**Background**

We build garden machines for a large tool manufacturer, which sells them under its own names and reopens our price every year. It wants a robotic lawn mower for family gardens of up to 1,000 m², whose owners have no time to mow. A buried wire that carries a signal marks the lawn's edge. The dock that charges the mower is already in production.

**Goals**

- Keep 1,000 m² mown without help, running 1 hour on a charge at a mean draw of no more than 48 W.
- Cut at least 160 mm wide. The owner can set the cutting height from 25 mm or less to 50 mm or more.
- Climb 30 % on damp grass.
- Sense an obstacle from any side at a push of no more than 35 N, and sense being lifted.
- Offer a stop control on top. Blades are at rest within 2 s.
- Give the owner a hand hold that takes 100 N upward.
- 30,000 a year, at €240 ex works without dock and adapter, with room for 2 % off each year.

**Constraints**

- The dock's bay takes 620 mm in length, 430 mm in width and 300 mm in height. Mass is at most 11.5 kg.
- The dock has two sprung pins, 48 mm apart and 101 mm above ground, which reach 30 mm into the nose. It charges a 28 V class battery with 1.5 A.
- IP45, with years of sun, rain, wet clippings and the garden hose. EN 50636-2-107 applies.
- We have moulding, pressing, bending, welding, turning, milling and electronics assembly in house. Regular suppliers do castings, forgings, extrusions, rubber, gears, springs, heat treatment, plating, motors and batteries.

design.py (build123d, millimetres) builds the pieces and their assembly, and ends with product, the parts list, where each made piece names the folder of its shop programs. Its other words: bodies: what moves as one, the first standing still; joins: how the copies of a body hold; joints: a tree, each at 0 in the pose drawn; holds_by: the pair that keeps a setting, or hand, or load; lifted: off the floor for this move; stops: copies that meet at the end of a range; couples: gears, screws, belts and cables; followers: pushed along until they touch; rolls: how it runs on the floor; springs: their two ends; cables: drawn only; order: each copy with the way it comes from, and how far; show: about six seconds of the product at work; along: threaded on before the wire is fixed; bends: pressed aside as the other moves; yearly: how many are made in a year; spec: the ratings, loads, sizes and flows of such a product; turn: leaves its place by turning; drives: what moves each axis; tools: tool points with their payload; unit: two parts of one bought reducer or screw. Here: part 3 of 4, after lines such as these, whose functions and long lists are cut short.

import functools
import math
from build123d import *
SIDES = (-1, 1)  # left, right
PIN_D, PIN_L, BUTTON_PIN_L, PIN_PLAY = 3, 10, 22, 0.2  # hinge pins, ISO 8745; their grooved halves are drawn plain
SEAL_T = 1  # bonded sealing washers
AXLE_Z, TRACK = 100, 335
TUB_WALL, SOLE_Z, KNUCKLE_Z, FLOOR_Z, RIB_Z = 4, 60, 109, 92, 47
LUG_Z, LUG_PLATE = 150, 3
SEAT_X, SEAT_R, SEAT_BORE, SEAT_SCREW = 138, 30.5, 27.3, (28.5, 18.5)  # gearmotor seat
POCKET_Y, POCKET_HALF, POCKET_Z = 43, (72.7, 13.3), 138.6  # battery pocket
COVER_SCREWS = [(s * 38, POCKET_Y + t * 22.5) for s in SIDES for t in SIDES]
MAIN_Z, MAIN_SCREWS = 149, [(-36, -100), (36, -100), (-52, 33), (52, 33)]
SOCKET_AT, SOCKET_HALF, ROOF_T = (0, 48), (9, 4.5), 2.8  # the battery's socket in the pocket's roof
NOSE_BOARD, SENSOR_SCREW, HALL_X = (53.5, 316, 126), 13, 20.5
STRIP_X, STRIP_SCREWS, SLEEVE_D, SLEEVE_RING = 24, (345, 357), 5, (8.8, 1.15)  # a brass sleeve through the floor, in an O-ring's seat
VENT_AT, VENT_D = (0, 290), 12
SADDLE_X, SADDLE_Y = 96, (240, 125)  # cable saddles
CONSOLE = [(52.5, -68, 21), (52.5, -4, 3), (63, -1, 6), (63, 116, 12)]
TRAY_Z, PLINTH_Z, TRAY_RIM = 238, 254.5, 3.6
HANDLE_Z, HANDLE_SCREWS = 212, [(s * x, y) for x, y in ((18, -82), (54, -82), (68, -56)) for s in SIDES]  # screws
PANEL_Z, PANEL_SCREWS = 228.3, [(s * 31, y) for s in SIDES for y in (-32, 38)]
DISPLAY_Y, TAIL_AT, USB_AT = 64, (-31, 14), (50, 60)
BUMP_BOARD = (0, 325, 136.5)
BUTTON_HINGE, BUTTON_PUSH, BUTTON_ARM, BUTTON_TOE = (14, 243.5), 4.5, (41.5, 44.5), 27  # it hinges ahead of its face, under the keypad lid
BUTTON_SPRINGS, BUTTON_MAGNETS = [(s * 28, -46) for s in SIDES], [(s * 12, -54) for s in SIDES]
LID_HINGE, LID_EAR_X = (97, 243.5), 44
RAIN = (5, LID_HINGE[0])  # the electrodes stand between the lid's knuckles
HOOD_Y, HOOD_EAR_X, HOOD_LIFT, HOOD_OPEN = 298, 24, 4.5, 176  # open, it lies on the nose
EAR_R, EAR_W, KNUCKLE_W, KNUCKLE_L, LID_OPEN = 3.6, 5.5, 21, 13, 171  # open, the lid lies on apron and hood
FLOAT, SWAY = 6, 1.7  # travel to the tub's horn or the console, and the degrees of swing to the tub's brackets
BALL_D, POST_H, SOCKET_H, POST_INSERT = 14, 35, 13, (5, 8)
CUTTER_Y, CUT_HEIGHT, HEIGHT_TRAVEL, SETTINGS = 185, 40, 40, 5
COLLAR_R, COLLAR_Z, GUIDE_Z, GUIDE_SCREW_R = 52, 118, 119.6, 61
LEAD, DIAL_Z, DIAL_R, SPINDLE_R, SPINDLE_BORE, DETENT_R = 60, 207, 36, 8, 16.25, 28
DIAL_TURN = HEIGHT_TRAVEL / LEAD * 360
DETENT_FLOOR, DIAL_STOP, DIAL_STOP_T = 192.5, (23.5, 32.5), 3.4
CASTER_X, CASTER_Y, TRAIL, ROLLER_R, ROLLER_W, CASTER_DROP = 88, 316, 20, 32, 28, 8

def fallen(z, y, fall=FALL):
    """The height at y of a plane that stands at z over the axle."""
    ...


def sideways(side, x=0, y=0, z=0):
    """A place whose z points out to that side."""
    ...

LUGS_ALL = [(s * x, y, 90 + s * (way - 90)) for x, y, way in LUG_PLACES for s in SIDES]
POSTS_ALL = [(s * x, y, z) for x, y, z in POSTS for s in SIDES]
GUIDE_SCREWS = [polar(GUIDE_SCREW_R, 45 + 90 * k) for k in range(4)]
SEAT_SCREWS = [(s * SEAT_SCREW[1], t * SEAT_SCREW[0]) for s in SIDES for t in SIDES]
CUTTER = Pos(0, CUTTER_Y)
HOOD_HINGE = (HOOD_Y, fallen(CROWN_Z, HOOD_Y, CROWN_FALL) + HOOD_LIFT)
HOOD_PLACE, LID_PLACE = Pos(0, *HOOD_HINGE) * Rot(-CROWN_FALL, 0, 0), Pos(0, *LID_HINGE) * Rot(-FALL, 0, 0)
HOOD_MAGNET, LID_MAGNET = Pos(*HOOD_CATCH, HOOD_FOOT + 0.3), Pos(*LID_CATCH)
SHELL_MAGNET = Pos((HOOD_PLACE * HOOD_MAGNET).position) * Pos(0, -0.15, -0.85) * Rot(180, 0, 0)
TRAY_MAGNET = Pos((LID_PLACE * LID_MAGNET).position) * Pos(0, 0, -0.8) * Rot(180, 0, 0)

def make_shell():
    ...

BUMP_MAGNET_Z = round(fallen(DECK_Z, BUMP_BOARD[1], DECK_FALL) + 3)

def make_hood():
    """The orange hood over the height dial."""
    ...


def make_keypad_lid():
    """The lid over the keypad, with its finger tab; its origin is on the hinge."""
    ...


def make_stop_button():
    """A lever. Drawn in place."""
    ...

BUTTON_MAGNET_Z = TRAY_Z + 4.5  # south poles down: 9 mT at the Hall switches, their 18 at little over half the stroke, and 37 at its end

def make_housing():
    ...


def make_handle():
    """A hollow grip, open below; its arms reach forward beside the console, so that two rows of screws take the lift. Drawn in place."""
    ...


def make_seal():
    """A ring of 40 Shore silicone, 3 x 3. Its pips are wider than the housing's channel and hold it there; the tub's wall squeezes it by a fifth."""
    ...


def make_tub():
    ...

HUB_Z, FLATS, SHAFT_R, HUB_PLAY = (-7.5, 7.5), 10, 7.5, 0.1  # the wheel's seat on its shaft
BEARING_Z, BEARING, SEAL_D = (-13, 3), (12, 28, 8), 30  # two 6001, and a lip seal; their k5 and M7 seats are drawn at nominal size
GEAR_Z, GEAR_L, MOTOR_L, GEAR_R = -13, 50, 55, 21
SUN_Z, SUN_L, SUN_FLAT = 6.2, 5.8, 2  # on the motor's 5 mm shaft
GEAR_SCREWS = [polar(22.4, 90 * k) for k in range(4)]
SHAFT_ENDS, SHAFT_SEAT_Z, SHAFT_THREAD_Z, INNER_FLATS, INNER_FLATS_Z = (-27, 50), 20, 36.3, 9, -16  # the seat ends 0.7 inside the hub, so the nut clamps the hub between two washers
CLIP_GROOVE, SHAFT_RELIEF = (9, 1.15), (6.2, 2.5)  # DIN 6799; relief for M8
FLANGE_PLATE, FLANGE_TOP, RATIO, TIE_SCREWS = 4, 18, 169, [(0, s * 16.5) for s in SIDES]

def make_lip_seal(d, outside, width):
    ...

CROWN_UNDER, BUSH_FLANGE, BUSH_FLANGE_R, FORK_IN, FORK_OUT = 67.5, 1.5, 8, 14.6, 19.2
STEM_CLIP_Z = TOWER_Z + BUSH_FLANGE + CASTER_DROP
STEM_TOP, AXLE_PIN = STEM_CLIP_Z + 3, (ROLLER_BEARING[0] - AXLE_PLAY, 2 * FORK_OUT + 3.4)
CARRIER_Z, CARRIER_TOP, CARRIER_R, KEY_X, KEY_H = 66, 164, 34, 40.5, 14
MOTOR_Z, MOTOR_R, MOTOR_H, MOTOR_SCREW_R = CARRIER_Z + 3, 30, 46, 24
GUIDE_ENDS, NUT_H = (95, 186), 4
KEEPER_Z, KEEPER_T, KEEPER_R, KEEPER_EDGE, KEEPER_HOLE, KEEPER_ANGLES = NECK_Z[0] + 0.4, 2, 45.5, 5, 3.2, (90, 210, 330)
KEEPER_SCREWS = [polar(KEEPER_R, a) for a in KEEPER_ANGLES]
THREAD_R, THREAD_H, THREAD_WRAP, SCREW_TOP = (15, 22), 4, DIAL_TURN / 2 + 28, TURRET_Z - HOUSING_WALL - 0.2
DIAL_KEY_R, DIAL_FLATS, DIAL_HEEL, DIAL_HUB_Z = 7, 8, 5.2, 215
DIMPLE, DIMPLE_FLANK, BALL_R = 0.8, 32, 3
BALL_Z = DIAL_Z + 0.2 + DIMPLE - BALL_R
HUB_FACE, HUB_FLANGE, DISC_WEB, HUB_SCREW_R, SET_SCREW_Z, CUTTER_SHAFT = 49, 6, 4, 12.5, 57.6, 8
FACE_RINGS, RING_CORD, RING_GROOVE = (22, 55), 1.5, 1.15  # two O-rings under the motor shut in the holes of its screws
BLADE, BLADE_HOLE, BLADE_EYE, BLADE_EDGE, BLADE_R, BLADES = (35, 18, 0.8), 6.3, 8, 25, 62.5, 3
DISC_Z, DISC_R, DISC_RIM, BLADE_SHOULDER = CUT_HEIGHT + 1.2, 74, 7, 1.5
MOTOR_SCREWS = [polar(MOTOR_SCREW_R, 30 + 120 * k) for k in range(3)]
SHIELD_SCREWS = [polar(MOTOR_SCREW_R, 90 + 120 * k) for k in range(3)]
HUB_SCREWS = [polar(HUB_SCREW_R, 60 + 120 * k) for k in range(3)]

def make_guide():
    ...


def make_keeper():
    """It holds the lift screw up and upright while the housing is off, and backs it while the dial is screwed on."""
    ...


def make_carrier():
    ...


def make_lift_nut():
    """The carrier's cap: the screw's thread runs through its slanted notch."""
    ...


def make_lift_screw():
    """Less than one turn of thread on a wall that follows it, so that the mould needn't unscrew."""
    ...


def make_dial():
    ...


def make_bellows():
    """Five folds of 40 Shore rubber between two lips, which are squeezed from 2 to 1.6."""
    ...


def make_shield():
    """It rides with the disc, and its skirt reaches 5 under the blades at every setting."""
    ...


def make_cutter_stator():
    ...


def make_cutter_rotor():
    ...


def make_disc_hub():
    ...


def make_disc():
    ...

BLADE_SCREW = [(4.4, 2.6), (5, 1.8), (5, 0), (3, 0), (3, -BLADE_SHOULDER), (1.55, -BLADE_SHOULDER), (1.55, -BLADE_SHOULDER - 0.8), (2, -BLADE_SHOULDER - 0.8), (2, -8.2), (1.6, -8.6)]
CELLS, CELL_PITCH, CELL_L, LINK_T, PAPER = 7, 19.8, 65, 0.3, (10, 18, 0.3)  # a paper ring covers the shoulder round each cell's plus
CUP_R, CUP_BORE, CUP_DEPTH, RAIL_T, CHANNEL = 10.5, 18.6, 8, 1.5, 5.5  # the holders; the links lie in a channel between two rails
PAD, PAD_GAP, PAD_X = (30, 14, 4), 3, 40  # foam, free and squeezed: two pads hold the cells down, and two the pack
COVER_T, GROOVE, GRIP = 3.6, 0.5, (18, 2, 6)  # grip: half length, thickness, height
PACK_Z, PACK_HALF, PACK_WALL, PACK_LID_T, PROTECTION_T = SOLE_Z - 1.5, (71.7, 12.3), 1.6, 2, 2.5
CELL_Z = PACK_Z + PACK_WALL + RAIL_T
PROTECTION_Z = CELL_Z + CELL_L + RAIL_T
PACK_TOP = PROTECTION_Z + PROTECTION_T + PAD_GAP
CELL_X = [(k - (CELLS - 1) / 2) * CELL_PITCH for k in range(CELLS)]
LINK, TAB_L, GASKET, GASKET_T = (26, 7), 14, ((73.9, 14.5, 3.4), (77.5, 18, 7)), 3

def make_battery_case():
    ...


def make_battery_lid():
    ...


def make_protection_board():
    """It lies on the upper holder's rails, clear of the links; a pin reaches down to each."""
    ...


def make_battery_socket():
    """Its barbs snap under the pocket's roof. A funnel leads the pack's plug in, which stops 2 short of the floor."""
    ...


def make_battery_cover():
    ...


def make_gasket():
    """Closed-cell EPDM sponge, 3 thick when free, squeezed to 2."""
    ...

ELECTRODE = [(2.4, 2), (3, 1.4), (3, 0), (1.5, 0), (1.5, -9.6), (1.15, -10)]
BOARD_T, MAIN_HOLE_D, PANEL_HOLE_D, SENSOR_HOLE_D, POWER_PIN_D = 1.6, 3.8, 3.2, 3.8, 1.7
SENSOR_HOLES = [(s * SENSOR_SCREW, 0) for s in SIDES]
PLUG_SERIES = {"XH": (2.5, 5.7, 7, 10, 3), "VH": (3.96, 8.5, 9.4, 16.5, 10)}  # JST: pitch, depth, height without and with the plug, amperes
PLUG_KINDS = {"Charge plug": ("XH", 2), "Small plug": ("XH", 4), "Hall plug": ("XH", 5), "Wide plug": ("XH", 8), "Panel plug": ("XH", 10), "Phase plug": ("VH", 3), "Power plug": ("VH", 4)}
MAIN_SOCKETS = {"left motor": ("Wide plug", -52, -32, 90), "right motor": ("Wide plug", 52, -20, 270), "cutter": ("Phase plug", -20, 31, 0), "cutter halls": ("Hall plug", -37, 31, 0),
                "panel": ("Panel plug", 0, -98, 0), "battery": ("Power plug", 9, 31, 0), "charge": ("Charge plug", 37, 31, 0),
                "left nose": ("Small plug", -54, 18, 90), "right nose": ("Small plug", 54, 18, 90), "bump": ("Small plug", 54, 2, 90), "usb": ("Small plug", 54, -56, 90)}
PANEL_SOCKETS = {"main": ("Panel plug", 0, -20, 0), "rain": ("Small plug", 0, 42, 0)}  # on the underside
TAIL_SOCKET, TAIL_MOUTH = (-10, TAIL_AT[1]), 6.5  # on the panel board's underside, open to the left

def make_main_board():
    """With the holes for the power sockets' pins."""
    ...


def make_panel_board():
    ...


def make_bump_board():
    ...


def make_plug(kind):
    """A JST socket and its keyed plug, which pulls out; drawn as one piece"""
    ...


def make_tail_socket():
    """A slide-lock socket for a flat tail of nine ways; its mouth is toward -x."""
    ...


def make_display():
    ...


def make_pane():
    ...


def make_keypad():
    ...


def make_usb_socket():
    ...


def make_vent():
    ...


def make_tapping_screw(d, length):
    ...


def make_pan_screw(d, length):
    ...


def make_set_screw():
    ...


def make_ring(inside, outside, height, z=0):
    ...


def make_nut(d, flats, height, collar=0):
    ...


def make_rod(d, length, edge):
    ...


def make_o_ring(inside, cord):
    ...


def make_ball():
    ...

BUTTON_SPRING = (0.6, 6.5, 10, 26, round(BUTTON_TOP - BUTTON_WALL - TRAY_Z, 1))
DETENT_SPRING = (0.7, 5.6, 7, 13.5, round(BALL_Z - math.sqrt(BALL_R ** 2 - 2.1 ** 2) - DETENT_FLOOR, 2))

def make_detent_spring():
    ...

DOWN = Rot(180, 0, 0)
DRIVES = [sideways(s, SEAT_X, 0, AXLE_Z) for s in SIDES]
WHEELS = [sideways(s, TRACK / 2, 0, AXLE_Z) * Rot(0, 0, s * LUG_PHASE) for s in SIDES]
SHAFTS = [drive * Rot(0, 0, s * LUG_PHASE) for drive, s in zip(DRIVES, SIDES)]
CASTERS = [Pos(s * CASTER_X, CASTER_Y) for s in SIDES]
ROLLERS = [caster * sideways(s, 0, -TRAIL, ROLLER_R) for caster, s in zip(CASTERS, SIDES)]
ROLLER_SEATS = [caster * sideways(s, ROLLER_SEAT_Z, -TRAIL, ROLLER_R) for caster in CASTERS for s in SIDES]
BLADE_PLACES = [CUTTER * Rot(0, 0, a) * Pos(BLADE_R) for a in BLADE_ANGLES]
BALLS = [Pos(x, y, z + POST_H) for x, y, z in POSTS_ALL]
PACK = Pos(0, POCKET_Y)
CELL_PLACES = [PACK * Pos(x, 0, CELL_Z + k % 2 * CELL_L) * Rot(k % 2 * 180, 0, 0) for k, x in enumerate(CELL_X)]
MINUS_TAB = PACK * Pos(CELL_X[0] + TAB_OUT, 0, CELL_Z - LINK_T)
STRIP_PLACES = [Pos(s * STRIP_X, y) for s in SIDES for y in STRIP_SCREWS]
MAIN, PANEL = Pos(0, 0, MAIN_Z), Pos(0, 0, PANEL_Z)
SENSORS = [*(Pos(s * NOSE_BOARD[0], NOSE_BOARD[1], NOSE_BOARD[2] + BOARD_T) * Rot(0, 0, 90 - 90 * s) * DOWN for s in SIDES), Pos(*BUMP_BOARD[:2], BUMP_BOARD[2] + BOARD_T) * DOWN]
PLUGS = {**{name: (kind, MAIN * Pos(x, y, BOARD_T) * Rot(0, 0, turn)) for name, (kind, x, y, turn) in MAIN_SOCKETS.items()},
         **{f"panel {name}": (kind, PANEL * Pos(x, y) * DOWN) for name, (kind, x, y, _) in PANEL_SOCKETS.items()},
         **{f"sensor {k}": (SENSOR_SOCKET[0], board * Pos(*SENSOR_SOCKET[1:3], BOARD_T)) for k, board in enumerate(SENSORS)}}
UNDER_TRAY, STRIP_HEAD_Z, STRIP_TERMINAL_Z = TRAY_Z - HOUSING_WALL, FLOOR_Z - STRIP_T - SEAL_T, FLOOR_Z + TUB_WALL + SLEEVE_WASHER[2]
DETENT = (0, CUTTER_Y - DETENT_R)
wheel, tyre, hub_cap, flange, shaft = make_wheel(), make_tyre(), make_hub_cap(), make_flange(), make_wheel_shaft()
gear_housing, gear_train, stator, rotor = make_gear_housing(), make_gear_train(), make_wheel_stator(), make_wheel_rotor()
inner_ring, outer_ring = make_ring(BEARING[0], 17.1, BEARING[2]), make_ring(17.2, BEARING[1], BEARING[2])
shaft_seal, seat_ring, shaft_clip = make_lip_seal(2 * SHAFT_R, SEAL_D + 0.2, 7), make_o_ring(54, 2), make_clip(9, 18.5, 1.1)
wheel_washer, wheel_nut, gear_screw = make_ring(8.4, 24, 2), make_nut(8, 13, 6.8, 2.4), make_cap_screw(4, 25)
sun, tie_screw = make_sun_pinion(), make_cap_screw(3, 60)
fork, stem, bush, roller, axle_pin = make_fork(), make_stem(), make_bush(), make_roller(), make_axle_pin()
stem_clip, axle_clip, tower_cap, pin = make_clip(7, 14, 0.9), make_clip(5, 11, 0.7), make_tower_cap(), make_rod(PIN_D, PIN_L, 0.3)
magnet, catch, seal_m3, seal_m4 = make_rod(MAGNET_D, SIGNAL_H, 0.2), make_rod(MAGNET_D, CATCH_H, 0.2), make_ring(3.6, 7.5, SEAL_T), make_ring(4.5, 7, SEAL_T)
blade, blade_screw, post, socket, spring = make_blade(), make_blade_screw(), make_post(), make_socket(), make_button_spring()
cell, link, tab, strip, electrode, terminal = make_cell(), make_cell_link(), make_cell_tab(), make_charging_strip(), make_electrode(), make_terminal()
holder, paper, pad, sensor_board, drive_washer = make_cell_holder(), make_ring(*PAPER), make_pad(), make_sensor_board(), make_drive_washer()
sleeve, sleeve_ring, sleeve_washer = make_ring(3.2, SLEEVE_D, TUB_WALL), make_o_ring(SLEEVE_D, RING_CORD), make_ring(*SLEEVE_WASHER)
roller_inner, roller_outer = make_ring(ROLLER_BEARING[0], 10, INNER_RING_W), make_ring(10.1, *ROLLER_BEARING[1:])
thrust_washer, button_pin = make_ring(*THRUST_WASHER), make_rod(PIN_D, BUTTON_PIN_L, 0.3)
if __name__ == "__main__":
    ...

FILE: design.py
    plugs = {kind: [place * make_plug(kind) for its, place in PLUGS.values() if its == kind] for kind in PLUG_KINDS}
    screw_39x16, screw_39x13, screw_35x13, screw_35x9, screw_29x9, screw_29x8 = (make_tapping_screw(*size) for size in ((3.9, 16), (3.9, 13), (3.5, 13), (3.5, 9.5), (2.9, 9.5), (2.9, 8)))
    screw_m4x10, screw_m4x12, screw_m3x12, nut_m3 = make_pan_screw(4, 10), make_pan_screw(4, 12), make_pan_screw(3, 12), make_nut(3, 5.5, 2.4, 1.6)
    insert_6, insert_8 = make_ring(4, 5, 6, -6), make_ring(4, 5, 8, -8)
    assembly = Compound(children=[
        Location() * make_tub(),  # Tub-1
        Location() * make_housing(),  # Housing-1
        Location() * make_seal(),  # Housing seal-1
        *[Pos(x, y, fallen(LUG_Z, y) + LUG_PLATE) * screw_39x16 for x, y, _ in LUGS_ALL],  # Housing screw
        Location() * make_handle(),  # Handle-1
        *[Pos(x, y, HANDLE_Z) * screw_39x16 for x, y in HANDLE_SCREWS],  # Handle screw
        Location() * make_shell(),  # Shell-1
        *[Pos(*foot) * post for foot in POSTS_ALL],  # Post
        *[Pos(*foot) * DOWN * insert_8 for foot in POSTS_ALL],  # Post insert
        *[Pos(x, y, z - 3) * DOWN * screw_m4x10 for x, y, z in POSTS_ALL],  # Post screw
        *[ball * socket for ball in BALLS],  # Socket
        *[ball * Pos(0, 0, SOCKET_H - 2.5) * DOWN * screw_29x9 for ball in BALLS],  # Socket screw
        Pos(HALL_X, BUMP_BOARD[1], BUMP_MAGNET_Z) * make_rod(10, 5, 0.2),  # Bump magnet-1
        HOOD_PLACE * make_hood(),  # Hood-1
        *[place * catch for place in (HOOD_PLACE * HOOD_MAGNET, SHELL_MAGNET, LID_PLACE * LID_MAGNET, TRAY_MAGNET)],  # Catch magnet
        *[sideways(s, HOOD_EAR_X + EAR_W - PIN_L, *HOOD_HINGE) * pin for s in SIDES],  # Hood pin
        LID_PLACE * make_keypad_lid(),  # Keypad lid-1
        *[sideways(s, LID_EAR_X + EAR_W - PIN_L, *LID_HINGE) * pin for s in SIDES],  # Lid pin
        Location() * make_stop_button(),  # Stop button-1
        *[sideways(s, CONSOLE[2][0] - BUTTON_PIN_L, *BUTTON_HINGE) * button_pin for s in SIDES],  # Button pin
        *[Pos(x, y, TRAY_Z) * spring for x, y in BUTTON_SPRINGS],  # Button spring
        *[Pos(x, y, BUTTON_MAGNET_Z) * magnet for x, y in BUTTON_MAGNETS],  # Button magnet
        *[place * wheel for place in WHEELS],  # Wheel
        *[place * tyre for place in WHEELS],  # Tyre
        *[place * hub_cap for place in WHEELS],  # Hub cap
        *[place * Pos(0, 0, HUB_Z[1]) * wheel_washer for place in WHEELS],  # Wheel washer
        *[place * Pos(0, 0, HUB_Z[1] + 2) * wheel_nut for place in WHEELS],  # Wheel nut
        *[place * shaft for place in SHAFTS],  # Wheel shaft
        *[place * Pos(0, 0, SHAFT_SEAT_Z) * drive_washer for place in SHAFTS],  # Drive washer
        *[drive * Pos(0, 0, GEAR_Z - 1.1) * shaft_clip for drive in DRIVES],  # Shaft clip
        *[drive * flange for drive in DRIVES],  # Bearing flange
        *[drive * Pos(0, 0, z) * inner_ring for drive in DRIVES for z in BEARING_Z],  # Bearing inner ring
        *[drive * Pos(0, 0, z) * outer_ring for drive in DRIVES for z in BEARING_Z],  # Bearing outer ring
        *[drive * Pos(0, 0, BEARING_Z[1] + BEARING[2]) * shaft_seal for drive in DRIVES],  # Shaft seal
        *[drive * Pos(0, 0, -1.5) * seat_ring for drive in DRIVES],  # Seat O-ring
        *[drive * gear_housing for drive in DRIVES],  # Gearbox housing
        *[place * gear_train for place in SHAFTS],  # Gear train
        *[drive * stator for drive in DRIVES],  # Wheel stator
        *[drive * rotor for drive in DRIVES],  # Wheel rotor
        *[drive * Pos(0, 0, GEAR_Z - GEAR_L + SUN_Z) * sun for drive in DRIVES],  # Sun pinion

        *[drive * Pos(x, y, GEAR_Z - GEAR_L - MOTOR_L) * DOWN * tie_screw for drive in DRIVES for x, y in TIE_SCREWS],  # Tie screw
        *[drive * Pos(x, y, FLANGE_PLATE) * seal_m4 for drive in DRIVES for x, y in GEAR_SCREWS],  # Gearbox washer
        *[drive * Pos(x, y, FLANGE_PLATE + SEAL_T) * gear_screw for drive in DRIVES for x, y in GEAR_SCREWS],  # Gearbox screw
        *[drive * Pos(x, y, FLANGE_PLATE) * screw_39x16 for drive in DRIVES for x, y in SEAT_SCREWS],  # Flange screw
        *[caster * fork for caster in CASTERS],  # Caster fork
        *[caster * stem for caster in CASTERS],  # Caster stem
        *[caster * Pos(0, 0, FLOOR_Z) * bush for caster in CASTERS],  # Caster bush
        *[caster * tower_cap for caster in CASTERS],  # Tower cap
        *[caster * Pos(0, 0, STEM_CLIP_Z) * Rot(0, 0, 90) * stem_clip for caster in CASTERS],  # Stem clip
        *[caster * Pos(0, 0, STEM_TOP) * magnet for caster in CASTERS],  # Lift magnet
        *[caster * Pos(0, 0, FLOOR_Z - BUSH_FLANGE) * DOWN * thrust_washer for caster in CASTERS],  # Thrust washer
        *[place * roller for place in ROLLERS],  # Roller
        *[place * roller_inner for place in ROLLER_SEATS],  # Roller inner ring
        *[place * roller_outer for place in ROLLER_SEATS],  # Roller outer ring
        *[place * Pos(0, 0, FORK_OUT) * axle_pin for place in ROLLERS],  # Axle pin
        *[place * Pos(0, 0, -FORK_OUT - 0.8) * Rot(0, 0, 180) * axle_clip for place in ROLLERS],  # Axle clip
        CUTTER * make_guide(),  # Guide-1
        *[CUTTER * Pos(x, y, GUIDE_Z + 3) * screw_39x13 for x, y in GUIDE_SCREWS],  # Guide screw
        CUTTER * make_bellows(),  # Bellows-1
        CUTTER * make_carrier(),  # Carrier-1
        CUTTER * make_lift_nut(),  # Lift nut-1
        *[CUTTER * Pos(s * KEY_X, 0, CARRIER_TOP + NUT_H) * screw_35x13 for s in SIDES],  # Key screw
        CUTTER * make_lift_screw(),  # Lift screw-1
        CUTTER * Pos(0, 0, KEEPER_Z) * make_keeper(),  # Keeper-1
        *[CUTTER * Pos(x, y, KEEPER_Z + KEEPER_T) * screw_29x8 for x, y in KEEPER_SCREWS],  # Keeper screw
        CUTTER * Pos(0, 0, SCREW_TOP + 1.6) * make_o_ring(2 * SPINDLE_R, 2),  # Spindle O-ring-1
        CUTTER * make_dial(),  # Dial-1
        CUTTER * Pos(0, 0, DIAL_HUB_Z) * make_ring(4.3, 12, 1),  # Dial washer-1
        CUTTER * Pos(0, 0, DIAL_HUB_Z + 1) * make_tapping_screw(3.9, 9.5),  # Dial screw-1
        Pos(*DETENT, BALL_Z) * make_ball(),  # Detent ball-1
        Pos(*DETENT, DETENT_FLOOR) * make_detent_spring(),  # Detent spring-1
        CUTTER * Pos(0, 0, MOTOR_Z - RING_GROOVE + RING_CORD / 2) * make_o_ring(FACE_RINGS[0], RING_CORD),  # Inner O-ring-1
        CUTTER * Pos(0, 0, MOTOR_Z - RING_GROOVE + RING_CORD / 2) * make_o_ring(FACE_RINGS[1], RING_CORD),  # Outer O-ring-1
        CUTTER * make_cutter_stator(),  # Cutter stator-1
        CUTTER * make_cutter_rotor(),  # Cutter rotor-1
        CUTTER * Pos(0, 0, MOTOR_Z - 2) * DOWN * make_lip_seal(CUTTER_SHAFT, 18.2, 5),  # Cutter seal-1
        *[CUTTER * Pos(x, y, CARRIER_Z) * DOWN * screw_m4x10 for x, y in MOTOR_SCREWS],  # Motor screw
        CUTTER * make_shield(),  # Shield-1
        *[CUTTER * Pos(x, y, CARRIER_Z - 2.6) * DOWN * screw_m4x12 for x, y in SHIELD_SCREWS],  # Shield screw
        CUTTER * make_disc_hub(),  # Disc hub-1
        CUTTER * sideways(1, CUTTER_SHAFT / 2 - 0.8 + 6, 0, SET_SCREW_Z) * make_set_screw(),  # Set screw-1
        CUTTER * make_disc(),  # Disc-1
        *[CUTTER * Pos(x, y, HUB_FACE - DISC_WEB) * DOWN * screw_m4x10 for x, y in HUB_SCREWS],  # Disc screw
        *[place * Pos(0, 0, DISC_Z) * DOWN * insert_6 for place in BLADE_PLACES],  # Disc insert
        *[place * Pos(0, 0, DISC_Z - BLADE_SHOULDER) * blade for place in BLADE_PLACES],  # Blade
        *[place * Pos(0, 0, DISC_Z - BLADE_SHOULDER) * DOWN * blade_screw for place in BLADE_PLACES],  # Blade screw
        PACK * make_battery_case(),  # Battery case-1
        PACK * make_battery_lid(),  # Battery lid-1
        *[PACK * Pos(s * PAD_X, 0, z) * pad for z in (PACK_TOP - PAD[2], PACK_TOP + PACK_LID_T) for s in SIDES],  # Battery pad
        *[PACK * place * holder for place in (Pos(0, 0, CELL_Z - RAIL_T), Pos(0, 0, PROTECTION_Z) * DOWN)],  # Cell holder
        *[place * cell for place in CELL_PLACES],  # Cell
        *[place * Pos(0, 0, CELL_L - PAPER[2]) * paper for place in CELL_PLACES],  # Cell ring
        *[PACK * Pos(x + CELL_PITCH / 2, 0, CELL_Z - LINK_T if k % 2 else CELL_Z + CELL_L) * link for k, x in enumerate(CELL_X[:-1])],  # Cell link
        *[place * tab for place in (MINUS_TAB, PACK * Pos(CELL_X[-1], 0, CELL_Z + CELL_L))],  # Cell tab
        PACK * make_protection_board(),  # Protection board-1
        Pos(*SOCKET_AT, POCKET_Z) * make_battery_socket(),  # Battery socket-1
        PACK * Pos(0, 0, PACK_Z - GROOVE - 0.5) * make_gasket(),  # Battery gasket-1
        PACK * make_battery_cover(),  # Battery cover-1
        *[Pos(x, y, PACK_Z - COVER_T) * DOWN * screw_39x16 for x, y in COVER_SCREWS],  # Cover screw
        *[Pos(s * STRIP_X) * strip for s in SIDES],  # Charging strip
        *[place * Pos(0, 0, STRIP_HEAD_Z) * seal_m3 for place in STRIP_PLACES],  # Strip washer
        *[place * Pos(0, 0, STRIP_HEAD_Z) * DOWN * screw_m3x12 for place in STRIP_PLACES],  # Strip screw
        *[place * Pos(0, 0, FLOOR_Z) * sleeve for place in STRIP_PLACES],  # Strip sleeve
        *[place * Pos(0, 0, FLOOR_Z + SLEEVE_RING[1] / 2) * sleeve_ring for place in STRIP_PLACES],  # Sleeve O-ring
        *[place * Pos(0, 0, FLOOR_Z + TUB_WALL) * sleeve_washer for place in STRIP_PLACES],  # Sleeve washer
        *[Pos(s * STRIP_X, y, STRIP_TERMINAL_Z + 0.6 * (y == STRIP_SCREWS[0])) * nut_m3 for s in SIDES for y in STRIP_SCREWS],  # Strip nut
        *[Pos(s * STRIP_X, STRIP_SCREWS[0], STRIP_TERMINAL_Z) * terminal for s in SIDES],  # Strip terminal
        *[Pos(s * RAIN[0], RAIN[1], TRAY_Z + SEAL_T) * electrode for s in SIDES],  # Rain electrode
        *[Pos(s * RAIN[0], RAIN[1], TRAY_Z) * seal_m3 for s in SIDES],  # Rain washer
        *[Pos(s * RAIN[0], RAIN[1], UNDER_TRAY) * Rot(0, 0, 90 * s) * Rot(0, 180, 0) * terminal for s in SIDES],  # Rain terminal
        *[Pos(s * RAIN[0], RAIN[1], UNDER_TRAY - 0.6) * DOWN * nut_m3 for s in SIDES],  # Rain nut
        MAIN * make_main_board(),  # Main board-1
        *[MAIN * Pos(x, y, BOARD_T) * screw_35x9 for x, y in MAIN_SCREWS],  # Main board screw
        PANEL * make_panel_board(),  # Panel board-1
        *[PANEL * Pos(x, y) * DOWN * screw_29x8 for x, y in PANEL_SCREWS],  # Panel screw
        *[board * sensor_board for board in SENSORS[:2]],  # Sensor board
        SENSORS[2] * make_bump_board(),  # Bump board-1
        *[board * Pos(x, y) * (DOWN if k < 2 else Pos(0, 0, BOARD_T)) * screw_35x9 for k, board in enumerate(SENSORS) for x, y in SENSOR_HOLES],  # Sensor screw
        *plugs["Charge plug"],  # Charge plug
        *plugs["Small plug"],  # Small plug
        *plugs["Hall plug"],  # Hall plug
        *plugs["Wide plug"],  # Wide plug
        *plugs["Panel plug"],  # Panel plug
        *plugs["Phase plug"],  # Phase plug
        *plugs["Power plug"],  # Power plug
        PANEL * Pos(*TAIL_SOCKET) * DOWN * make_tail_socket(),  # Tail socket-1
        PANEL * Pos(0, DISPLAY_Y, BOARD_T) * make_display(),  # Display-1
        Pos(0, DISPLAY_Y, TRAY_Z) * make_pane(),  # Display pane-1
        Pos(0, 0, TRAY_Z) * make_keypad(),  # Keypad-1
        Pos(*USB_AT, TRAY_Z) * make_usb_socket(),  # USB socket-1
        Pos(*VENT_AT, FLOOR_Z) * make_vent(),  # Vent-1
    ])


# ---------------------------------------------------------------- product

BLACK, CHARCOAL, ORANGE, RED, WHITE = "#1d1d21 plastic", "#2b2b31 plastic", "#f98a00 plastic", "#e8402f plastic", "#e6e4dc plastic"
WHEEL_MOTOR = "brushless motor 42 x 55 mm, 24 V 20 W 6000 rpm, with Hall sensors"
GEARBOX = "planetary gearbox 42 mm, three stages, 169:1, 4.5 N m"
CUTTER_MOTOR = "brushless motor 60 mm, 24 V 45 W 2800 rpm, with Hall sensors and two sealed ball bearings"
WHEEL_BEARING, CASTER_BEARING = "ball bearing 6001-2RS, 12 x 28 x 8", "ball bearing 626-2RS, 6 x 19 x 6, inner ring extended to 8"
UP, BELOW = [0, 0, 1], [0, 0, -1]
NAMES, SENSOR_BOARDS = ("left", "right"), ("Sensor board-1", "Sensor board-2", "Bump board-1")


def made(folder, material, finish, **more):
    return {"folder": folder, "material": material, "finish": finish, **more}


def unit(name, material, finish, grams, **more):
    return {"bought": name, "material": material, "finish": finish, "grams": grams, **more}


def thread(male, d, pitch, start, end):
    return {"male": male, "d": d, "pitch": pitch, "from": list(start), "to": list(end)}


def some(name, *numbers):
    return [f"{name}-{k}" for k in numbers]


def every(name, count):
    return some(name, *range(1, count + 1))


def put(copies, way=UP, travel=30, **more):
    return {"put": [copies] if isinstance(copies, str) else copies, "from": list(way), "travel": travel, **more}


def plug(name):
    kind = PLUGS[name][0]
    return f"{kind}-{[n for n, (its, _) in PLUGS.items() if its == kind].index(name) + 1}"


def drive_steps(k, side):
    out, inward = (side, 0, 0), (-side, 0, 0)
    return [{"group": f"motor {k}", "steps": [{"put": [f"Wheel stator-{k}", f"Wheel rotor-{k}"]}, put(f"Sun pinion-{k}", out)]},
            {"group": f"drive {k}", "steps": [
        {"put": [f"Bearing flange-{k}"]},
        put([f"Bearing inner ring-{2 * k}", f"Bearing outer ring-{2 * k}"], out), put(f"Shaft seal-{k}", out), put(f"Wheel shaft-{k}", out, 60),  # a sleeve backs the outer bearing's inner ring
        put([f"Bearing inner ring-{2 * k - 1}", f"Bearing outer ring-{2 * k - 1}"], inward), put(f"Shaft clip-{k}", UP, 40),  # the inner bearing is pressed on both its rings at once
        put([f"Gearbox housing-{k}", f"Gear train-{k}"], inward),
        put(f"@motor {k}", inward), put(some("Tie screw", 2 * k - 1, 2 * k), inward, 70),
        *(put(some(name, *range(4 * k - 3, 4 * k + 1)), out, 50) for name in ("Gearbox washer", "Gearbox screw")), put(f"Seat O-ring-{k}", inward, 120)]},
        put(f"@drive {k}", out, 180), put(some("Flange screw", *range(4 * k - 3, 4 * k + 1)), out, 70)]


def caster_steps(k, side):
    seats = [(2 * k - 1, (-1, 0, 0)), (2 * k, (1, 0, 0))]
    return [put(f"Caster bush-{k}", BELOW, 50),
            {"group": f"roller {k}", "steps": [{"put": [f"Roller-{k}"]}, *(put([f"Roller inner ring-{n}", f"Roller outer ring-{n}"], out) for n, out in seats)]},
            {"group": f"caster {k}", "steps": [{"put": [f"Caster fork-{k}"]}, put(f"Caster stem-{k}", BELOW, 120), put(f"@roller {k}", BELOW, 60), put(f"Axle pin-{k}", (side, 0, 0), 50), put(f"Axle clip-{k}", BELOW),
                                               put(f"Thrust washer-{k}", UP, 60)]},
            put(f"@caster {k}", BELOW, 70), put(f"Stem clip-{k}", (0, -1, 0), 20), put(f"Lift magnet-{k}"), put(f"Tower cap-{k}", UP, 40)]


def wheel_steps(k, side):
    out = (side, 0, 0)
    return [{"group": f"wheel {k}", "steps": [{"put": [f"Wheel-{k}"]}, {"put": [f"Tyre-{k}"], "in_place": "poured"}]},  # the tyre is injected round the wheel
            put(f"Drive washer-{k}", out, 40), put(f"@wheel {k}", out, 60), put(f"Wheel washer-{k}", out), put(f"Wheel nut-{k}", out), put(f"Hub cap-{k}", out)]


def pin_steps(name, length=PIN_L):
    return [put(f"{name}-{k}", (side, 0, 0), length + 4) for k, side in enumerate(SIDES, 1)]


def sensor_steps(k):
    return {"group": f"sensor {k}", "steps": [{"put": [SENSOR_BOARDS[k - 1]]}, put(plug(f"sensor {k - 1}"), BELOW)]}


def at(place, *offset):
    return [round(v, 2) for v in (place * Pos(*offset)).position]


def plug_end(name, leaving, aside=0):
    """Where a cable leaves or enters a plug."""
    kind, place = PLUGS[name]
    top = at(place, aside, 0, PLUG_SERIES[PLUG_KINDS[kind][0]][3])
    return top, [0, 0, (1 if leaving else -1) * (1 if top[2] > place.position.Z else -1)]


def cable(d, colour, *points):
    """Points are (place, direction) on the chassis, or (body, place, direction)."""
    return {"d": d, "finish": f"{colour} rubber", "through": [[*(["chassis"] if len(p) == 2 else []), *p[:-2], list(p[-2]), list(p[-1])] for p in points]}


# Rails. Pack, 7 cells in series: 25 V nominal, 29.4 V full, through its protection board, the battery lead, a 6.3 A fuse and the power switch on the main board.
#   In the mean it gives 1.8 A, 46 W: the motors' 0.4 + 0.4 + 1.2 A at a duty of 0.85, and 0.1 A for the logic. With all three at their limits and a USB stick it gives 5.8 A.
#   The keypad's on key closes the power switch, and the processor holds it until the next press; off, the bridges are dead and nothing draws from the pack.
#   Charge: 29.4 V 1.5 A from the two strips, through the charge lead on the only two-way plug, a diode, a shunt and a switch that the processor opens when the pack is full, hot or cold.
#   Logic: 5 V 1.1 A from a step-down converter, of which 0.5 A through a limiting switch for the USB stick; 3.3 V 0.4 A from a regulator; the panel board has a regulator of its own.
# Wheel motors, chopped at 1.25 A, and cutter motor, chopped at 3 A: a gate driver and six 35 A transistors each on the main board, with a shunt that the processor reads.
#   A wheel has an eight-core lead (three phases, three Hall sensors, 5 V, ground); the cutter has a three-core lead on a 10 A plug, and a five-core one for its Hall sensors.
#   All brake by shorted phases: the cutter with 8 to 10 A at first, which stops the disc in under a second.
# Stop button: two magnets work two Hall switches on the panel board, fed with 5 V. By the panel lead, either one brakes all three motors without the processor, and so does a broken lead.
#   The processor reads both and waits for a restart; a third switch tells it that the button is there.
# Keypad, display and rain electrodes: on the panel board. USB socket: a four-core lead to the processor's host port. The panel and USB leads have loops, so that the housing lifts 110 mm to reach their plugs.
# Lift and boundary wire: a linear Hall sensor and a coil on each sensor board in the nose. Bump: a three-axis Hall sensor on the bump board gives the shell's shift in x and y apart from its bounce. Each has a four-core lead.
# In the pack, the negative tab and the three lower links have a wire each up to the protection board; the upper ones are soldered to its pins.
AHEAD, BACK, RIGHT = [0, 1, 0], [0, -1, 0], [1, 0, 0]
CABLES = [
    *(cable(4, "black", ((s * (SEAT_X + GEAR_Z - GEAR_L - MOTOR_L + 6), 0, AXLE_Z + GEAR_R + 1), UP), ((s * 41, -4, 137), (s, -0.3, 0)), ((s * 62, y + 6, 138), (s, -0.3, 0)), ((s * 78, y, 156), UP),
            ((s * 65, y, 174), (-s, 0, 0)), plug_end(f"{name} motor", False)) for s, name in zip(SIDES, NAMES) for y in [MAIN_SOCKETS[f"{name} motor"][2]]),
    *(cable(3.5, "black", ("carrier", (x, CUTTER_Y - 26, MOTOR_Z + MOTOR_H), UP), ("carrier", (x, CUTTER_Y - 26, 138), UP), ("carrier", (x, CUTTER_Y - 42, 153), BACK),
            ((PLUGS[name][1].position.X + 2, 92, 162), (-0.3, -1, 0.3)), ((PLUGS[name][1].position.X, 45, z), BACK), plug_end(name, False)) for name, x, z in (("cutter", 1.9, 181), ("cutter halls", -1.9, 175))),
    *(cable(1.8, colour, ((x, SOCKET_AT[1], POCKET_Z + 9), UP), ((x + 2, SOCKET_AT[1], 166), UP), ((x + 6, 39.5, 176), BACK), plug_end("battery", False, x))
      for x, colour in zip((-5.94, -1.98, 1.98, 5.94), ("black", "black", "white", "red"))),
    cable(4, "grey", plug_end("panel", True), ((-5, -80, 177), (-0.3, 1, 0.2)), ((-22, -20, 189), AHEAD), ((-22, 45, 192), AHEAD), ((-2, 66, 193), RIGHT), ((18, 45, 193), BACK), ((6, 2, 194), (-0.3, -1, 0.1)), plug_end("panel main", False)),
    cable(4, "grey", ((*USB_AT, TRAY_Z - 15), BELOW), ((48, 76, 208), AHEAD), ((47, 91, 196), BELOW), ((47, 72, 185), BACK), ((47, -36, 184), (0.1, -1, -0.2)), plug_end("usb", False)),
    *(cable(d, colour, (at(PACK, x + CELL_PITCH / 2, LINK[1] / 2, CELL_Z - RAIL_T / 2), AHEAD), (at(PACK, x + CELL_PITCH / 2, CHANNEL, CELL_Z - RAIL_T / 2), AHEAD),
            (at(PACK, x + CELL_PITCH / 2, 9.7, CELL_Z + 3.5), UP), (at(PACK, x + CELL_PITCH / 2, 7.4, PROTECTION_Z), UP))
      for x, d, colour in ((CELL_X[0], 1.4, "black"), *((x, 1.2, "white") for x in CELL_X[1:-1:2]))),
    *(cable(4, "grey", plug_end(f"sensor {k}", True), ((s * (NOSE_BOARD[0] + 3), NOSE_BOARD[1] + s * 8.5 - 15, 103), (0.2 * s, -1, 0)), ((s * 80, 272, 109), (0.6 * s, -1, 0)), *(((s * SADDLE_X, y, 108.5), BACK) for y in SADDLE_Y),
            ((s * 90, 78, 136), (-0.3 * s, -1, 1)), ((s * 64, 33, 175), (-0.6 * s, -1, 0)), plug_end(f"{name} nose", False)) for k, (s, name) in enumerate(zip(SIDES, NAMES))),
    cable(4, "grey", plug_end("sensor 2", True), ((2, 319, 110), (0.2, -1, 0)), ((62, 256, 120), (0.7, -1, 0.1)), ((80, 185, 126), (0, -1, 0.1)), ((62, 84, 158), (-0.2, -1, 0.5)), ((54, 18, 179), BACK), plug_end("bump", False)),
    *(cable(1.8, colour, ((s * STRIP_X, STRIP_SCREWS[0] - 10.5, STRIP_TERMINAL_Z + 1.5), BACK), ((s * 27, 305, 100), (0.3 * s, -1, 0.1)), ((s * 64, 274, 105.6), (s, -0.5, 0)), *(((s * SADDLE_X, y, 105), BACK) for y in SADDLE_Y),
            ((s * 76, 84, 132), (-0.8 * s, -1, 1)), ((31 + s * 14, 49, 174), (-0.8 * s, -1, 0)), plug_end("charge", False, 1.25 * s)) for s, colour in zip(SIDES, ("black", "red"))),
    *(cable(1.2, "blue", ((s * (RAIN[0] + 10.5), RAIN[1], UNDER_TRAY - 1.5), (s, 0, 0)), ((s * 22, RAIN[1], 225), BELOW), ((s * 8, 56, 209), (-0.3 * s, -1, 0)), plug_end("panel rain", False, 3.75 * s)) for s in SIDES),
    cable(0.3, "grey", ((*TAIL_AT, TRAY_Z), BELOW), ((*TAIL_AT, PANEL_Z - 3), BELOW), ((TAIL_AT[0] + 4, TAIL_AT[1], PANEL_Z - 7), RIGHT), ((TAIL_SOCKET[0] - TAIL_MOUTH, TAIL_AT[1], PANEL_Z - 1.3), RIGHT)),
]

product = {
    "name": "Robotic lawn mower",
    "yearly": 30000,
    "pieces": {
        "Tub": made("tub", "PP-GF30", BLACK),
        "Housing": made("housing", "ASA", ORANGE),
        "Housing seal": made("housing_seal", "silicone", "grey rubber"),
        "Handle": made("handle", "ASA", ORANGE),
        "Shell": made("shell", "ASA", CHARCOAL),
        "Post": made("post", "rubber EPDM", "black rubber"),
        "Socket": made("socket", "acetal (POM)", BLACK),
        "Hood": made("hood", "ASA", ORANGE),
        "Keypad lid": made("keypad_lid", "ASA", BLACK),
        "Stop button": made("stop_button", "ASA", RED),
        "Button spring": made("button_spring", "stainless steel 304", "stainless steel"),
        "Wheel": made("wheel", "PP-GF30", BLACK),
        "Tyre": made("tyre", "TPE", CHARCOAL),
        "Hub cap": made("hub_cap", "ASA", ORANGE),
        "Wheel shaft": made("wheel_shaft", "stainless steel 303", "stainless steel", threads=[thread(True, 8, 1.25, (0, 0, SHAFT_ENDS[1]), (0, 0, SHAFT_THREAD_Z + SHAFT_RELIEF[1]))]),
        "Drive washer": made("drive_washer", "stainless steel 304", "stainless steel"),
        "Bearing flange": made("bearing_flange", "zinc", "#34343a paint"),
        "Caster fork": made("caster_fork", "PA6-GF30", BLACK),
        "Caster stem": made("caster_stem", "stainless steel 304", "stainless steel"),
        "Caster bush": made("caster_bush", "acetal (POM)", WHITE),
        "Roller": made("roller", "PP", BLACK),
        "Axle pin": made("axle_pin", "stainless steel 304", "stainless steel"),
        "Guide": made("guide", "PA6-GF30", CHARCOAL),
        "Bellows": made("bellows", "rubber EPDM", "black rubber"),
        "Carrier": made("carrier", "PA6-GF30", "#6b6d72 plastic"),
        "Lift nut": made("lift_nut", "PA6-GF30", "#6b6d72 plastic"),
        "Lift screw": made("lift_screw", "acetal (POM)", WHITE),
        "Keeper": made("keeper", "galvanised steel DX51D", "zinc steel"),
        "Dial": made("dial", "ASA", BLACK),
        "Detent spring": made("detent_spring", "stainless steel 304", "stainless steel"),
        "Shield": made("shield", "PP-GF30", BLACK),
        "Disc hub": made("disc_hub", "aluminium 6061-T6", "aluminium"),
        "Disc": made("disc", "PA6-GF30", BLACK),
        "Blade": made("blade", "stainless steel 420", "stainless steel"),
        "Blade screw": made("blade_screw", "cold-heading steel C10C", "zinc steel", threads=[thread(True, 4, 0.7, (0, 0, BLADE_SCREW[-1][1]), (0, 0, BLADE_SCREW[-3][1]))]),
        "Battery case": made("battery_case", "PC-ABS V0", BLACK),
        "Battery lid": made("battery_lid", "PC-ABS V0", BLACK),
        "Cell holder": made("cell_holder", "PC-ABS V0", BLACK),
        "Battery pad": made("battery_pad", "foam", "black rubber"),
        "Cell link": made("cell_link", "steel DC01", "nickel"),  # links and tabs are cut from strip that comes nickel-plated
        "Cell tab": made("cell_tab", "steel DC01", "nickel"),
        "Battery gasket": made("battery_gasket", "foam", "black rubber"),
        "Battery cover": made("battery_cover", "PP-GF30", BLACK),
        "Charging strip": made("charging_strip", "phosphor bronze", "nickel"),
        "Rain electrode": made("rain_electrode", "stainless steel 304", "stainless steel", threads=[thread(True, 3, 0.5, (0, 0, ELECTRODE[-1][1]), (0, 0, -1))]),
        "Main board": made("main_board", "FR4", "green"),
        "Panel board": made("panel_board", "FR4", "green"),
        "Sensor board": made("sensor_board", "FR4", "green"),
        "Bump board": made("bump_board", "FR4", "green"),
        "Display pane": made("display_pane", "PC", "clear"),
        "Gearbox housing": unit(GEARBOX, "steel", "blackened steel", 360, threads=[*(thread(False, 4, 0.7, (x, y, GEAR_Z), (x, y, GEAR_Z - 10)) for x, y in GEAR_SCREWS),
                                                                                   *(thread(False, 3, 0.5, (x, y, GEAR_Z - GEAR_L), (x, y, GEAR_Z - GEAR_L + 6)) for x, y in TIE_SCREWS)]),
        "Gear train": unit(GEARBOX, "steel", "steel", 130),
        "Sun pinion": unit(GEARBOX, "steel", "steel", 1),
        "Wheel stator": unit(WHEEL_MOTOR, "steel", "zinc steel", 330),
        "Wheel rotor": unit(WHEEL_MOTOR, "steel", "steel", 110),
        "Cutter stator": unit(CUTTER_MOTOR, "steel", "zinc steel", 570, threads=[thread(False, 4, 0.7, (x, y, MOTOR_Z), (x, y, MOTOR_Z + 9)) for x, y in MOTOR_SCREWS + SHIELD_SCREWS]),
        "Cutter rotor": unit(CUTTER_MOTOR, "steel", "steel", 180),
        "Bearing inner ring": unit(WHEEL_BEARING, "steel", "steel", 8),
        "Bearing outer ring": unit(WHEEL_BEARING, "steel", "steel", 14),
        "Roller inner ring": unit(CASTER_BEARING, "steel", "steel", 3),
        "Roller outer ring": unit(CASTER_BEARING, "steel", "steel", 5.5),
        "Strip sleeve": unit("brass spacer 3.2 x 5 x 4", "brass", "nickel", 0.4),
        "Sleeve washer": unit("large washer ISO 7093, 3.2 x 9 x 0.8", "brass", "nickel", 0.4),
        "Cell ring": unit("self-adhesive fish-paper ring 10 x 18 x 0.3", "card", "#5f7f6e paint", 0.1),
        "Shaft seal": unit("shaft seal 15 x 30 x 7", "rubber NBR", "black rubber", 5),
        "Cutter seal": unit("shaft seal 8 x 18 x 5", "rubber NBR", "black rubber", 2),
        "Wheel washer": unit("large washer ISO 7093, 8.4 x 24 x 2", "stainless steel 304", "stainless steel", 6),
        "Dial washer": unit("large washer ISO 7093, 4.3 x 12 x 1", "stainless steel 304", "stainless steel", 1),
        "Protection board": unit("protection board for 7 lithium cells, 10 A, with balancer, thermistor and four-pole plug", "FR4", "green", 14),
        "Battery socket": unit("four-pole battery socket 30 V 10 A, snap-in", "PA6", BLACK, 3),
        **{kind: unit(f"JST {series} socket and plug, {ways} ways, {PLUG_SERIES[series][4]} A", "PA6", WHITE, round(0.08 * ways * PLUG_SERIES[series][0], 1)) for kind, (series, ways) in PLUG_KINDS.items()},
        "Tail socket": unit("slide-lock socket for a flat tail, 9 ways, pitch 1", "PA6", WHITE, 0.5),
        "Strip terminal": unit("ring terminal M3", "copper", "tin", 0.5),
        "Rain terminal": unit("ring terminal M3", "copper", "tin", 0.5),
        "Display": unit("LCD module 128 x 64, 3.3 V, I2C", "glass", "#8fa58a plastic", 18),
        "Keypad": unit("self-adhesive membrane keypad, 11 keys, with a tail of 30 mm", "PET", "#3c3e44 plastic", 6),
        "USB socket": unit("sealed USB A panel socket with cap and gasket, snap-in", "PA6", BLACK, 6),
        "Vent": unit("membrane vent plug 12 mm with O-ring, snap-in", "PA6", BLACK, 1),
        "Tower cap": unit("rubber end cap 17 x 28 mm", "rubber EPDM", "black rubber", 3),
        "Gearbox washer": unit("bonded sealing washer M4, 4.5 x 7 x 1", "stainless steel 304", "stainless steel", 0.2),
        **{name: unit("bonded sealing washer M3, 3.6 x 7.5 x 1", "stainless steel 304", "stainless steel", 0.2) for name in ("Strip washer", "Rain washer")},
        **{name: unit("grooved pin ISO 8745, 3 x 10", "stainless steel 303", "stainless steel", 0.6) for name in ("Hood pin", "Lid pin")},
        "Button pin": unit("grooved pin ISO 8745, 3 x 22", "stainless steel 303", "stainless steel", 1.2),
        # The black screws are zinc-nickel plated against the wet
        **{name: {"bought": size, "finish": "blackened steel"} for name, size in {
            "Housing screw": "TAPPING 3.9x16", "Handle screw": "TAPPING 3.9x16", "Flange screw": "TAPPING 3.9x16", "Cover screw": "TAPPING 3.9x16"}.items()},
        # Metric screws without a locking nut, and the blade screws, carry a thread-locking patch that isn't drawn
        **{name: {"bought": size, "finish": "stainless steel"} for name, size in {
            "Dial screw": "TAPPING 3.9x9.5", "Socket screw": "TAPPING 2.9x9.5", "Gearbox screw": "ISO4762 M4x25", "Post screw": "ISO7045 M4x10", "Motor screw": "ISO7045 M4x10",
            "Shield screw": "ISO7045 M4x12", "Disc screw": "ISO7045 M4x10", "Strip screw": "ISO7045 M3x12", "Set screw": "ISO4026 M4x6", "Wheel nut": "ISO7040 M8",
            "Thrust washer": "ISO7089 M8", "Stem clip": "DIN6799 7", "Axle clip": "DIN6799 5", "Detent ball": "BALL 6"}.items()},
        **{name: {"bought": size} for name, size in {
            "Guide screw": "TAPPING 3.9x13", "Key screw": "TAPPING 3.5x13", "Main board screw": "TAPPING 3.5x9.5", "Sensor screw": "TAPPING 3.5x9.5", "Panel screw": "TAPPING 2.9x8", "Keeper screw": "TAPPING 2.9x8",
            "Tie screw": "ISO4762 M3x60", "Strip nut": "ISO10511 M3", "Rain nut": "ISO10511 M3", "Post insert": "INSERT M4x8", "Disc insert": "INSERT M4x6", "Shaft clip": "DIN6799 9",
            "Seat O-ring": "ORING 54x2", "Spindle O-ring": "ORING 16x2", "Inner O-ring": "ORING 22x1.5", "Outer O-ring": "ORING 55x1.5", "Sleeve O-ring": "ORING 5x1.5",
            "Lift magnet": "MAGNET 6x5", "Button magnet": "MAGNET 6x5", "Catch magnet": "MAGNET 6x3", "Bump magnet": "MAGNET 10x5"}.items()},
        "Cell": unit("lithium-ion cell, 18 x 65 mm, 3.6 V 2 Ah, in a steel can", "steel", "#3f9a5a plastic", 45),
    },
    "bodies": {
        "chassis": ["Tub-1"],
        **{f"{name} wheel": [*(f"{n}-{k}" for n in ("Wheel", "Tyre", "Hub cap", "Wheel washer", "Wheel nut", "Wheel shaft", "Drive washer", "Shaft clip", "Gear train")), *some("Bearing inner ring", 2 * k - 1, 2 * k)] for k, name in enumerate(NAMES, 1)},
        **{f"{name} rotor": [f"Wheel rotor-{k}", f"Sun pinion-{k}"] for k, name in enumerate(NAMES, 1)},
        **{f"{name} caster": [*(f"{n}-{k}" for n in ("Caster fork", "Caster stem", "Thrust washer", "Stem clip", "Lift magnet", "Axle pin", "Axle clip")),
                              *some("Roller inner ring", 2 * k - 1, 2 * k)] for k, name in enumerate(NAMES, 1)},
        **{f"{name} roller": [f"Roller-{k}", *some("Roller outer ring", 2 * k - 1, 2 * k)] for k, name in enumerate(NAMES, 1)},
        "carrier": ["Carrier-1", "Lift nut-1", *every("Key screw", 2), "Cutter stator-1", "Cutter seal-1", "Inner O-ring-1", "Outer O-ring-1", *every("Motor screw", 3), "Shield-1", *every("Shield screw", 3)],
        "disc": ["Disc-1", "Cutter rotor-1", "Disc hub-1", "Set screw-1", *every("Disc screw", 3), *every("Disc insert", BLADES), *every("Blade screw", BLADES)],
        **{f"blade {k}": [f"Blade-{k}"] for k in range(1, BLADES + 1)},
        "dial": ["Dial-1", "Lift screw-1", "Dial washer-1", "Dial screw-1"],
        "detent": ["Detent ball-1"],
        "shell": ["Shell-1", *every("Socket", 4), *every("Socket screw", 4), "Bump magnet-1", "Catch magnet-2", *every("Hood pin", 2)],
        "hood": ["Hood-1", "Catch magnet-1"],
        "keypad lid": ["Keypad lid-1", "Catch magnet-3"],
        "stop button": ["Stop button-1", *every("Button magnet", 2)],
    },

    "joins": [
        *([f"Tyre-{k}", f"Wheel-{k}", "overmould"] for k in (1, 2)), *([f"Hub cap-{k}", f"Wheel-{k}", "snap"] for k in (1, 2)),
        *([f"Bearing outer ring-{k}", f"Bearing flange-{(k + 1) // 2}", "press"] for k in range(1, 5)), *([f"Bearing inner ring-{k}", f"Wheel shaft-{(k + 1) // 2}", "press"] for k in range(1, 5)),
        *([f"Shaft seal-{k}", f"Bearing flange-{k}", "press"] for k in (1, 2)), *([f"Sun pinion-{k}", f"Wheel rotor-{k}", "glue"] for k in (1, 2)), ["Cutter seal-1", "Carrier-1", "press"],
        *([bush, "Tub-1", "snap"] for bush in every("Caster bush", 2)), *([cap, "Tub-1", "press"] for cap in every("Tower cap", 2)),
        *([f"Caster stem-{k}", f"Caster fork-{k}", "press"] for k in (1, 2)), *([f"Lift magnet-{k}", f"Caster stem-{k}", "glue"] for k in (1, 2)),
        *([f"Roller outer ring-{k}", f"Roller-{(k + 1) // 2}", "press"] for k in range(1, 5)), ["Housing seal-1", "Housing-1", "press"],
        *([f"Post-{k}", f"Post insert-{k}", "overmould"] for k in range(1, 5)),
        *([insert, "Disc-1", "press"] for insert in every("Disc insert", BLADES)),  # knurled, and pressed in hot
        *([pin, "Shell-1", "press"] for pin in every("Hood pin", 2)), ["Bump magnet-1", "Shell-1", "glue"], *([magnet, "Stop button-1", "glue"] for magnet in every("Button magnet", 2)),
        *([magnet, f"{piece}-1", "glue"] for magnet, piece in zip(every("Catch magnet", 4), ("Hood", "Shell", "Keypad lid", "Housing"))),
        *([part, "Housing-1", "press"] for part in [*every("Lid pin", 2), *every("Button pin", 2)]), ["USB socket-1", "Housing-1", "snap"], ["Keypad-1", "Housing-1", "glue"], ["Display pane-1", "Housing-1", "glue"],
        ["Vent-1", "Tub-1", "snap"], ["Battery socket-1", "Tub-1", "snap"], ["Battery lid-1", "Battery case-1", "weld"],
        *([f"Cell link-{k}", f"Cell-{k + i}", "weld"] for k in range(1, CELLS) for i in (0, 1)), ["Cell tab-1", "Cell-1", "weld"], ["Cell tab-2", f"Cell-{CELLS}", "weld"],
        *([f"Cell ring-{k}", f"Cell-{k}", "glue"] for k in range(1, CELLS + 1)), *([pad, "Battery lid-1", "glue"] for pad in every("Battery pad", 4)),
        *([link, "Protection board-1", "solder"] for link in [*some("Cell link", 1, 3, 5), "Cell tab-2"]),
        *([plug(name), "Main board-1", "solder"] for name in MAIN_SOCKETS), *([plug(f"panel {name}"), "Panel board-1", "solder"] for name in PANEL_SOCKETS),
        *([plug(f"sensor {k}"), board, "solder"] for k, board in enumerate(SENSOR_BOARDS)), *([part, "Panel board-1", "solder"] for part in ("Display-1", "Tail socket-1")),
    ],
    "joints": [
        *({"name": f"{name} {part}", "type": "hinge", "on": "chassis", "moves": f"{name} {part}", "at": [s * SEAT_X, 0, AXLE_Z], "axis": [-1, 0, 0]} for s, name in zip(SIDES, NAMES) for part in ("wheel", "rotor")),
        *({"name": f"{name} caster", "type": "turn-slide", "on": "chassis", "moves": f"{name} caster", "at": [s * CASTER_X, CASTER_Y, FLOOR_Z], "axis": UP,
           "range": {"slide": [-CASTER_DROP, 0], "turn": [-180, 180]}, "lifted": True} for s, name in zip(SIDES, NAMES)),  # they swivel without end
        *({"name": f"{name} roller", "type": "hinge", "on": f"{name} caster", "moves": f"{name} roller", "at": at(place, 0, 0, 0), "axis": [-1, 0, 0]} for place, name in zip(ROLLERS, NAMES)),
        {"name": "dial", "type": "hinge", "on": "chassis", "moves": "dial", "at": [0, CUTTER_Y, DIAL_Z], "axis": BELOW, "range": [-DIAL_TURN / 2, DIAL_TURN / 2], "holds_by": ["Detent ball-1", "Dial-1"]},
        {"name": "detent", "type": "slide", "on": "chassis", "moves": "detent", "at": [*DETENT, BALL_Z], "axis": UP, "range": [-DIMPLE - 0.3, 0]},
        {"name": "height", "type": "slide", "on": "chassis", "moves": "carrier", "at": [42, CUTTER_Y, CARRIER_Z + 1], "axis": UP, "range": [-HEIGHT_TRAVEL / 2, HEIGHT_TRAVEL / 2]},
        {"name": "disc", "type": "hinge", "on": "carrier", "moves": "disc", "at": [0, CUTTER_Y, MOTOR_Z], "axis": UP},
        *({"name": f"blade {k}", "type": "hinge", "on": "disc", "moves": f"blade {k}", "at": at(place, 0, 0, CUT_HEIGHT), "axis": UP} for k, place in enumerate(BLADE_PLACES, 1)),
        # The shell floats every way on its four posts
        {"name": "bump", "type": "turn-slide", "on": "chassis", "moves": "shell", "at": at(BALLS[0], 0, 0, 0), "axis": AHEAD, "about": UP, "range": {"slide": [-FLOAT, FLOAT], "turn": [-SWAY, SWAY]}},
        # Shut, hood and lid are each held by a pair of magnets; open, they lie on their backs
        {"name": "hood", "type": "hinge", "on": "shell", "moves": "hood", "at": [0, *HOOD_HINGE], "axis": [-1, 0, 0], "range": [0, HOOD_OPEN], "holds_by": "hand"},
        {"name": "keypad lid", "type": "hinge", "on": "chassis", "moves": "keypad lid", "at": [0, *LID_HINGE], "axis": [-1, 0, 0], "range": [0, LID_OPEN], "holds_by": "hand"},
        {"name": "stop", "type": "hinge", "on": "chassis", "moves": "stop button", "at": [0, *BUTTON_HINGE], "axis": [1, 0, 0], "range": [0, BUTTON_PUSH]},
    ],
    "stops": [
        *({"joint": "dial", "at": s * DIAL_TURN / 2, "between": ["Dial-1", "Housing-1"]} for s in SIDES),
        *({"joint": joint, "at": end, "between": between} for joint, end, between in (("hood", 0, ["Hood-1", "Shell-1"]), ("hood", HOOD_OPEN, ["Hood-1", "Shell-1"]),
                                                                                     ("keypad lid", 0, ["Keypad lid-1", "Housing-1"]), ("keypad lid", LID_OPEN, ["Keypad lid-1", "Hood-1"]))),
        *({"joint": "bump.turn", "at": s * SWAY, "between": ["Shell-1", "Tub-1"]} for s in SIDES),
        {"joint": "bump.slide", "at": -FLOAT, "between": ["Shell-1", "Tub-1"]}, {"joint": "bump.slide", "at": FLOAT, "between": ["Shell-1", "Housing-1"]},
        {"joint": "height", "at": -HEIGHT_TRAVEL / 2, "between": ["Carrier-1", "Guide-1"]},
        *({"joint": "stop", "at": end, "between": ["Stop button-1", "Housing-1"]} for end in (0, BUTTON_PUSH)),
    ],
    "couples": [
        *({"follows": f"{name} rotor", "drive": f"{name} wheel", "ratio": RATIO, "between": [f"Sun pinion-{k}", f"Gear train-{k}"], "unit": True} for k, name in enumerate(NAMES, 1)),
        {"follows": "height", "drive": "dial", "ratio": LEAD / 360, "between": ["Lift nut-1", "Lift screw-1"]},
    ],
    "bends": [[f"Post-{k}", f"Socket-{k}"] for k in range(1, 5)],
    "followers": [{"joint": "detent", "between": ["Detent ball-1", "Dial-1"], "toward": 1}],
    "springs": [
        *({"copy": f"Button spring-{k}", "from": ["chassis", [x, y, TRAY_Z]], "to": ["stop button", [x, y, TRAY_Z + BUTTON_SPRING[4]]]} for k, (x, y) in enumerate(BUTTON_SPRINGS, 1)),
        {"copy": "Bellows-1", "from": ["chassis", [0, CUTTER_Y, COLLAR_Z]], "to": ["carrier", [0, CUTTER_Y, CARRIER_Z]]},  # no coil: its rubber folds give like a soft spring
        {"copy": "Detent spring-1", "from": ["chassis", [*DETENT, DETENT_FLOOR]], "to": ["detent", [*DETENT, DETENT_FLOOR + DETENT_SPRING[4]]]},
    ],
    # Wheels: 0.03 N m x 169 x 0.73 rated, and the gearbox's limit, at the bridge's 1.25 A, as the peak; 6000 rpm / 169 is 0.37 m/s. Disc: 45 W at 2800 rpm, and 0.064 N m an ampere at its bridge's 3 A as the peak.
    "drives": [
        *({"joint": f"{name} wheel", "by": [f"Wheel stator-{k}", f"Wheel rotor-{k}"], "rated": 3.7, "peak": 4.5, "speed": 213, "brake": False} for k, name in enumerate(NAMES, 1)),
        {"joint": "disc", "by": ["Cutter stator-1", "Cutter rotor-1"], "rated": 0.15, "peak": 0.19, "speed": 2800 * 6, "brake": False},
    ],
    "tools": [{"on": "Disc-1", "at": [0, CUTTER_Y, CUT_HEIGHT], "payload_kg": 0}],
    "rolls": {"along": [0, 1, 0], "wheels": [[f"{name} {joint}", f"{piece}-{k}"] for k, name in enumerate(NAMES, 1) for joint, piece in (("wheel", "Tyre"), ("roller", "Roller"))]},
    "cables": CABLES,
    "order": [
        {"put": ["Tub-1"]}, put("Vent-1", BELOW), put("Battery socket-1"),
        put("Bellows-1", UP, 70), put("Guide-1", UP, 70), put(every("Guide screw", 4)),
        {"group": "cutter", "steps": [{"put": ["Carrier-1"]}, put("Cutter seal-1", BELOW), put(["Inner O-ring-1", "Outer O-ring-1"], UP, 130), put(["Cutter stator-1", "Cutter rotor-1"], UP, 130), put(every("Motor screw", 3), BELOW), put("Lift nut-1"), put(every("Key screw", 2))]},
        put("@cutter", UP, 150), put("Lift screw-1", UP, 35, lead=LEAD, at=[0, CUTTER_Y, CARRIER_TOP]), put("Keeper-1", AHEAD, 50), put(every("Keeper screw", 3)), put("Spindle O-ring-1"),
        *drive_steps(1, -1), *drive_steps(2, 1), *caster_steps(1, -1), *caster_steps(2, 1),
        *(put(every(name, count), BELOW) for name, count in (("Strip sleeve", 4), ("Sleeve O-ring", 4), ("Charging strip", 2), ("Strip washer", 4), ("Strip screw", 4))),
        put(every("Sleeve washer", 4)), put(every("Strip terminal", 2)), put(every("Strip nut", 4)),
        sensor_steps(1), sensor_steps(2), put("@sensor 1", UP, 50), put("@sensor 2", UP, 50), put(every("Sensor screw", 4)),
        {"group": "main board", "steps": [{"put": ["Main board-1"]}, put([plug(name) for name in MAIN_SOCKETS])]}, put("@main board"), put(every("Main board screw", 4)),
        sensor_steps(3),
        {"group": "panel", "steps": [{"put": ["Panel board-1"]}, put(["Tail socket-1", *(plug(f"panel {name}") for name in PANEL_SOCKETS)], BELOW), put("Display-1")]},
        {"group": "button", "steps": [{"put": ["Stop button-1"]}, put(every("Button magnet", 2), BELOW)]},
        {"group": "lid", "steps": [{"put": ["Keypad lid-1"]}, put("Catch magnet-3", [round(v, 4) for v in -Plane(LID_PLACE).z_dir])]},
        {"group": "hood", "steps": [{"put": ["Hood-1"]}, put("Catch magnet-1", [round(v, 4) for v in -Plane(HOOD_PLACE).z_dir])]},
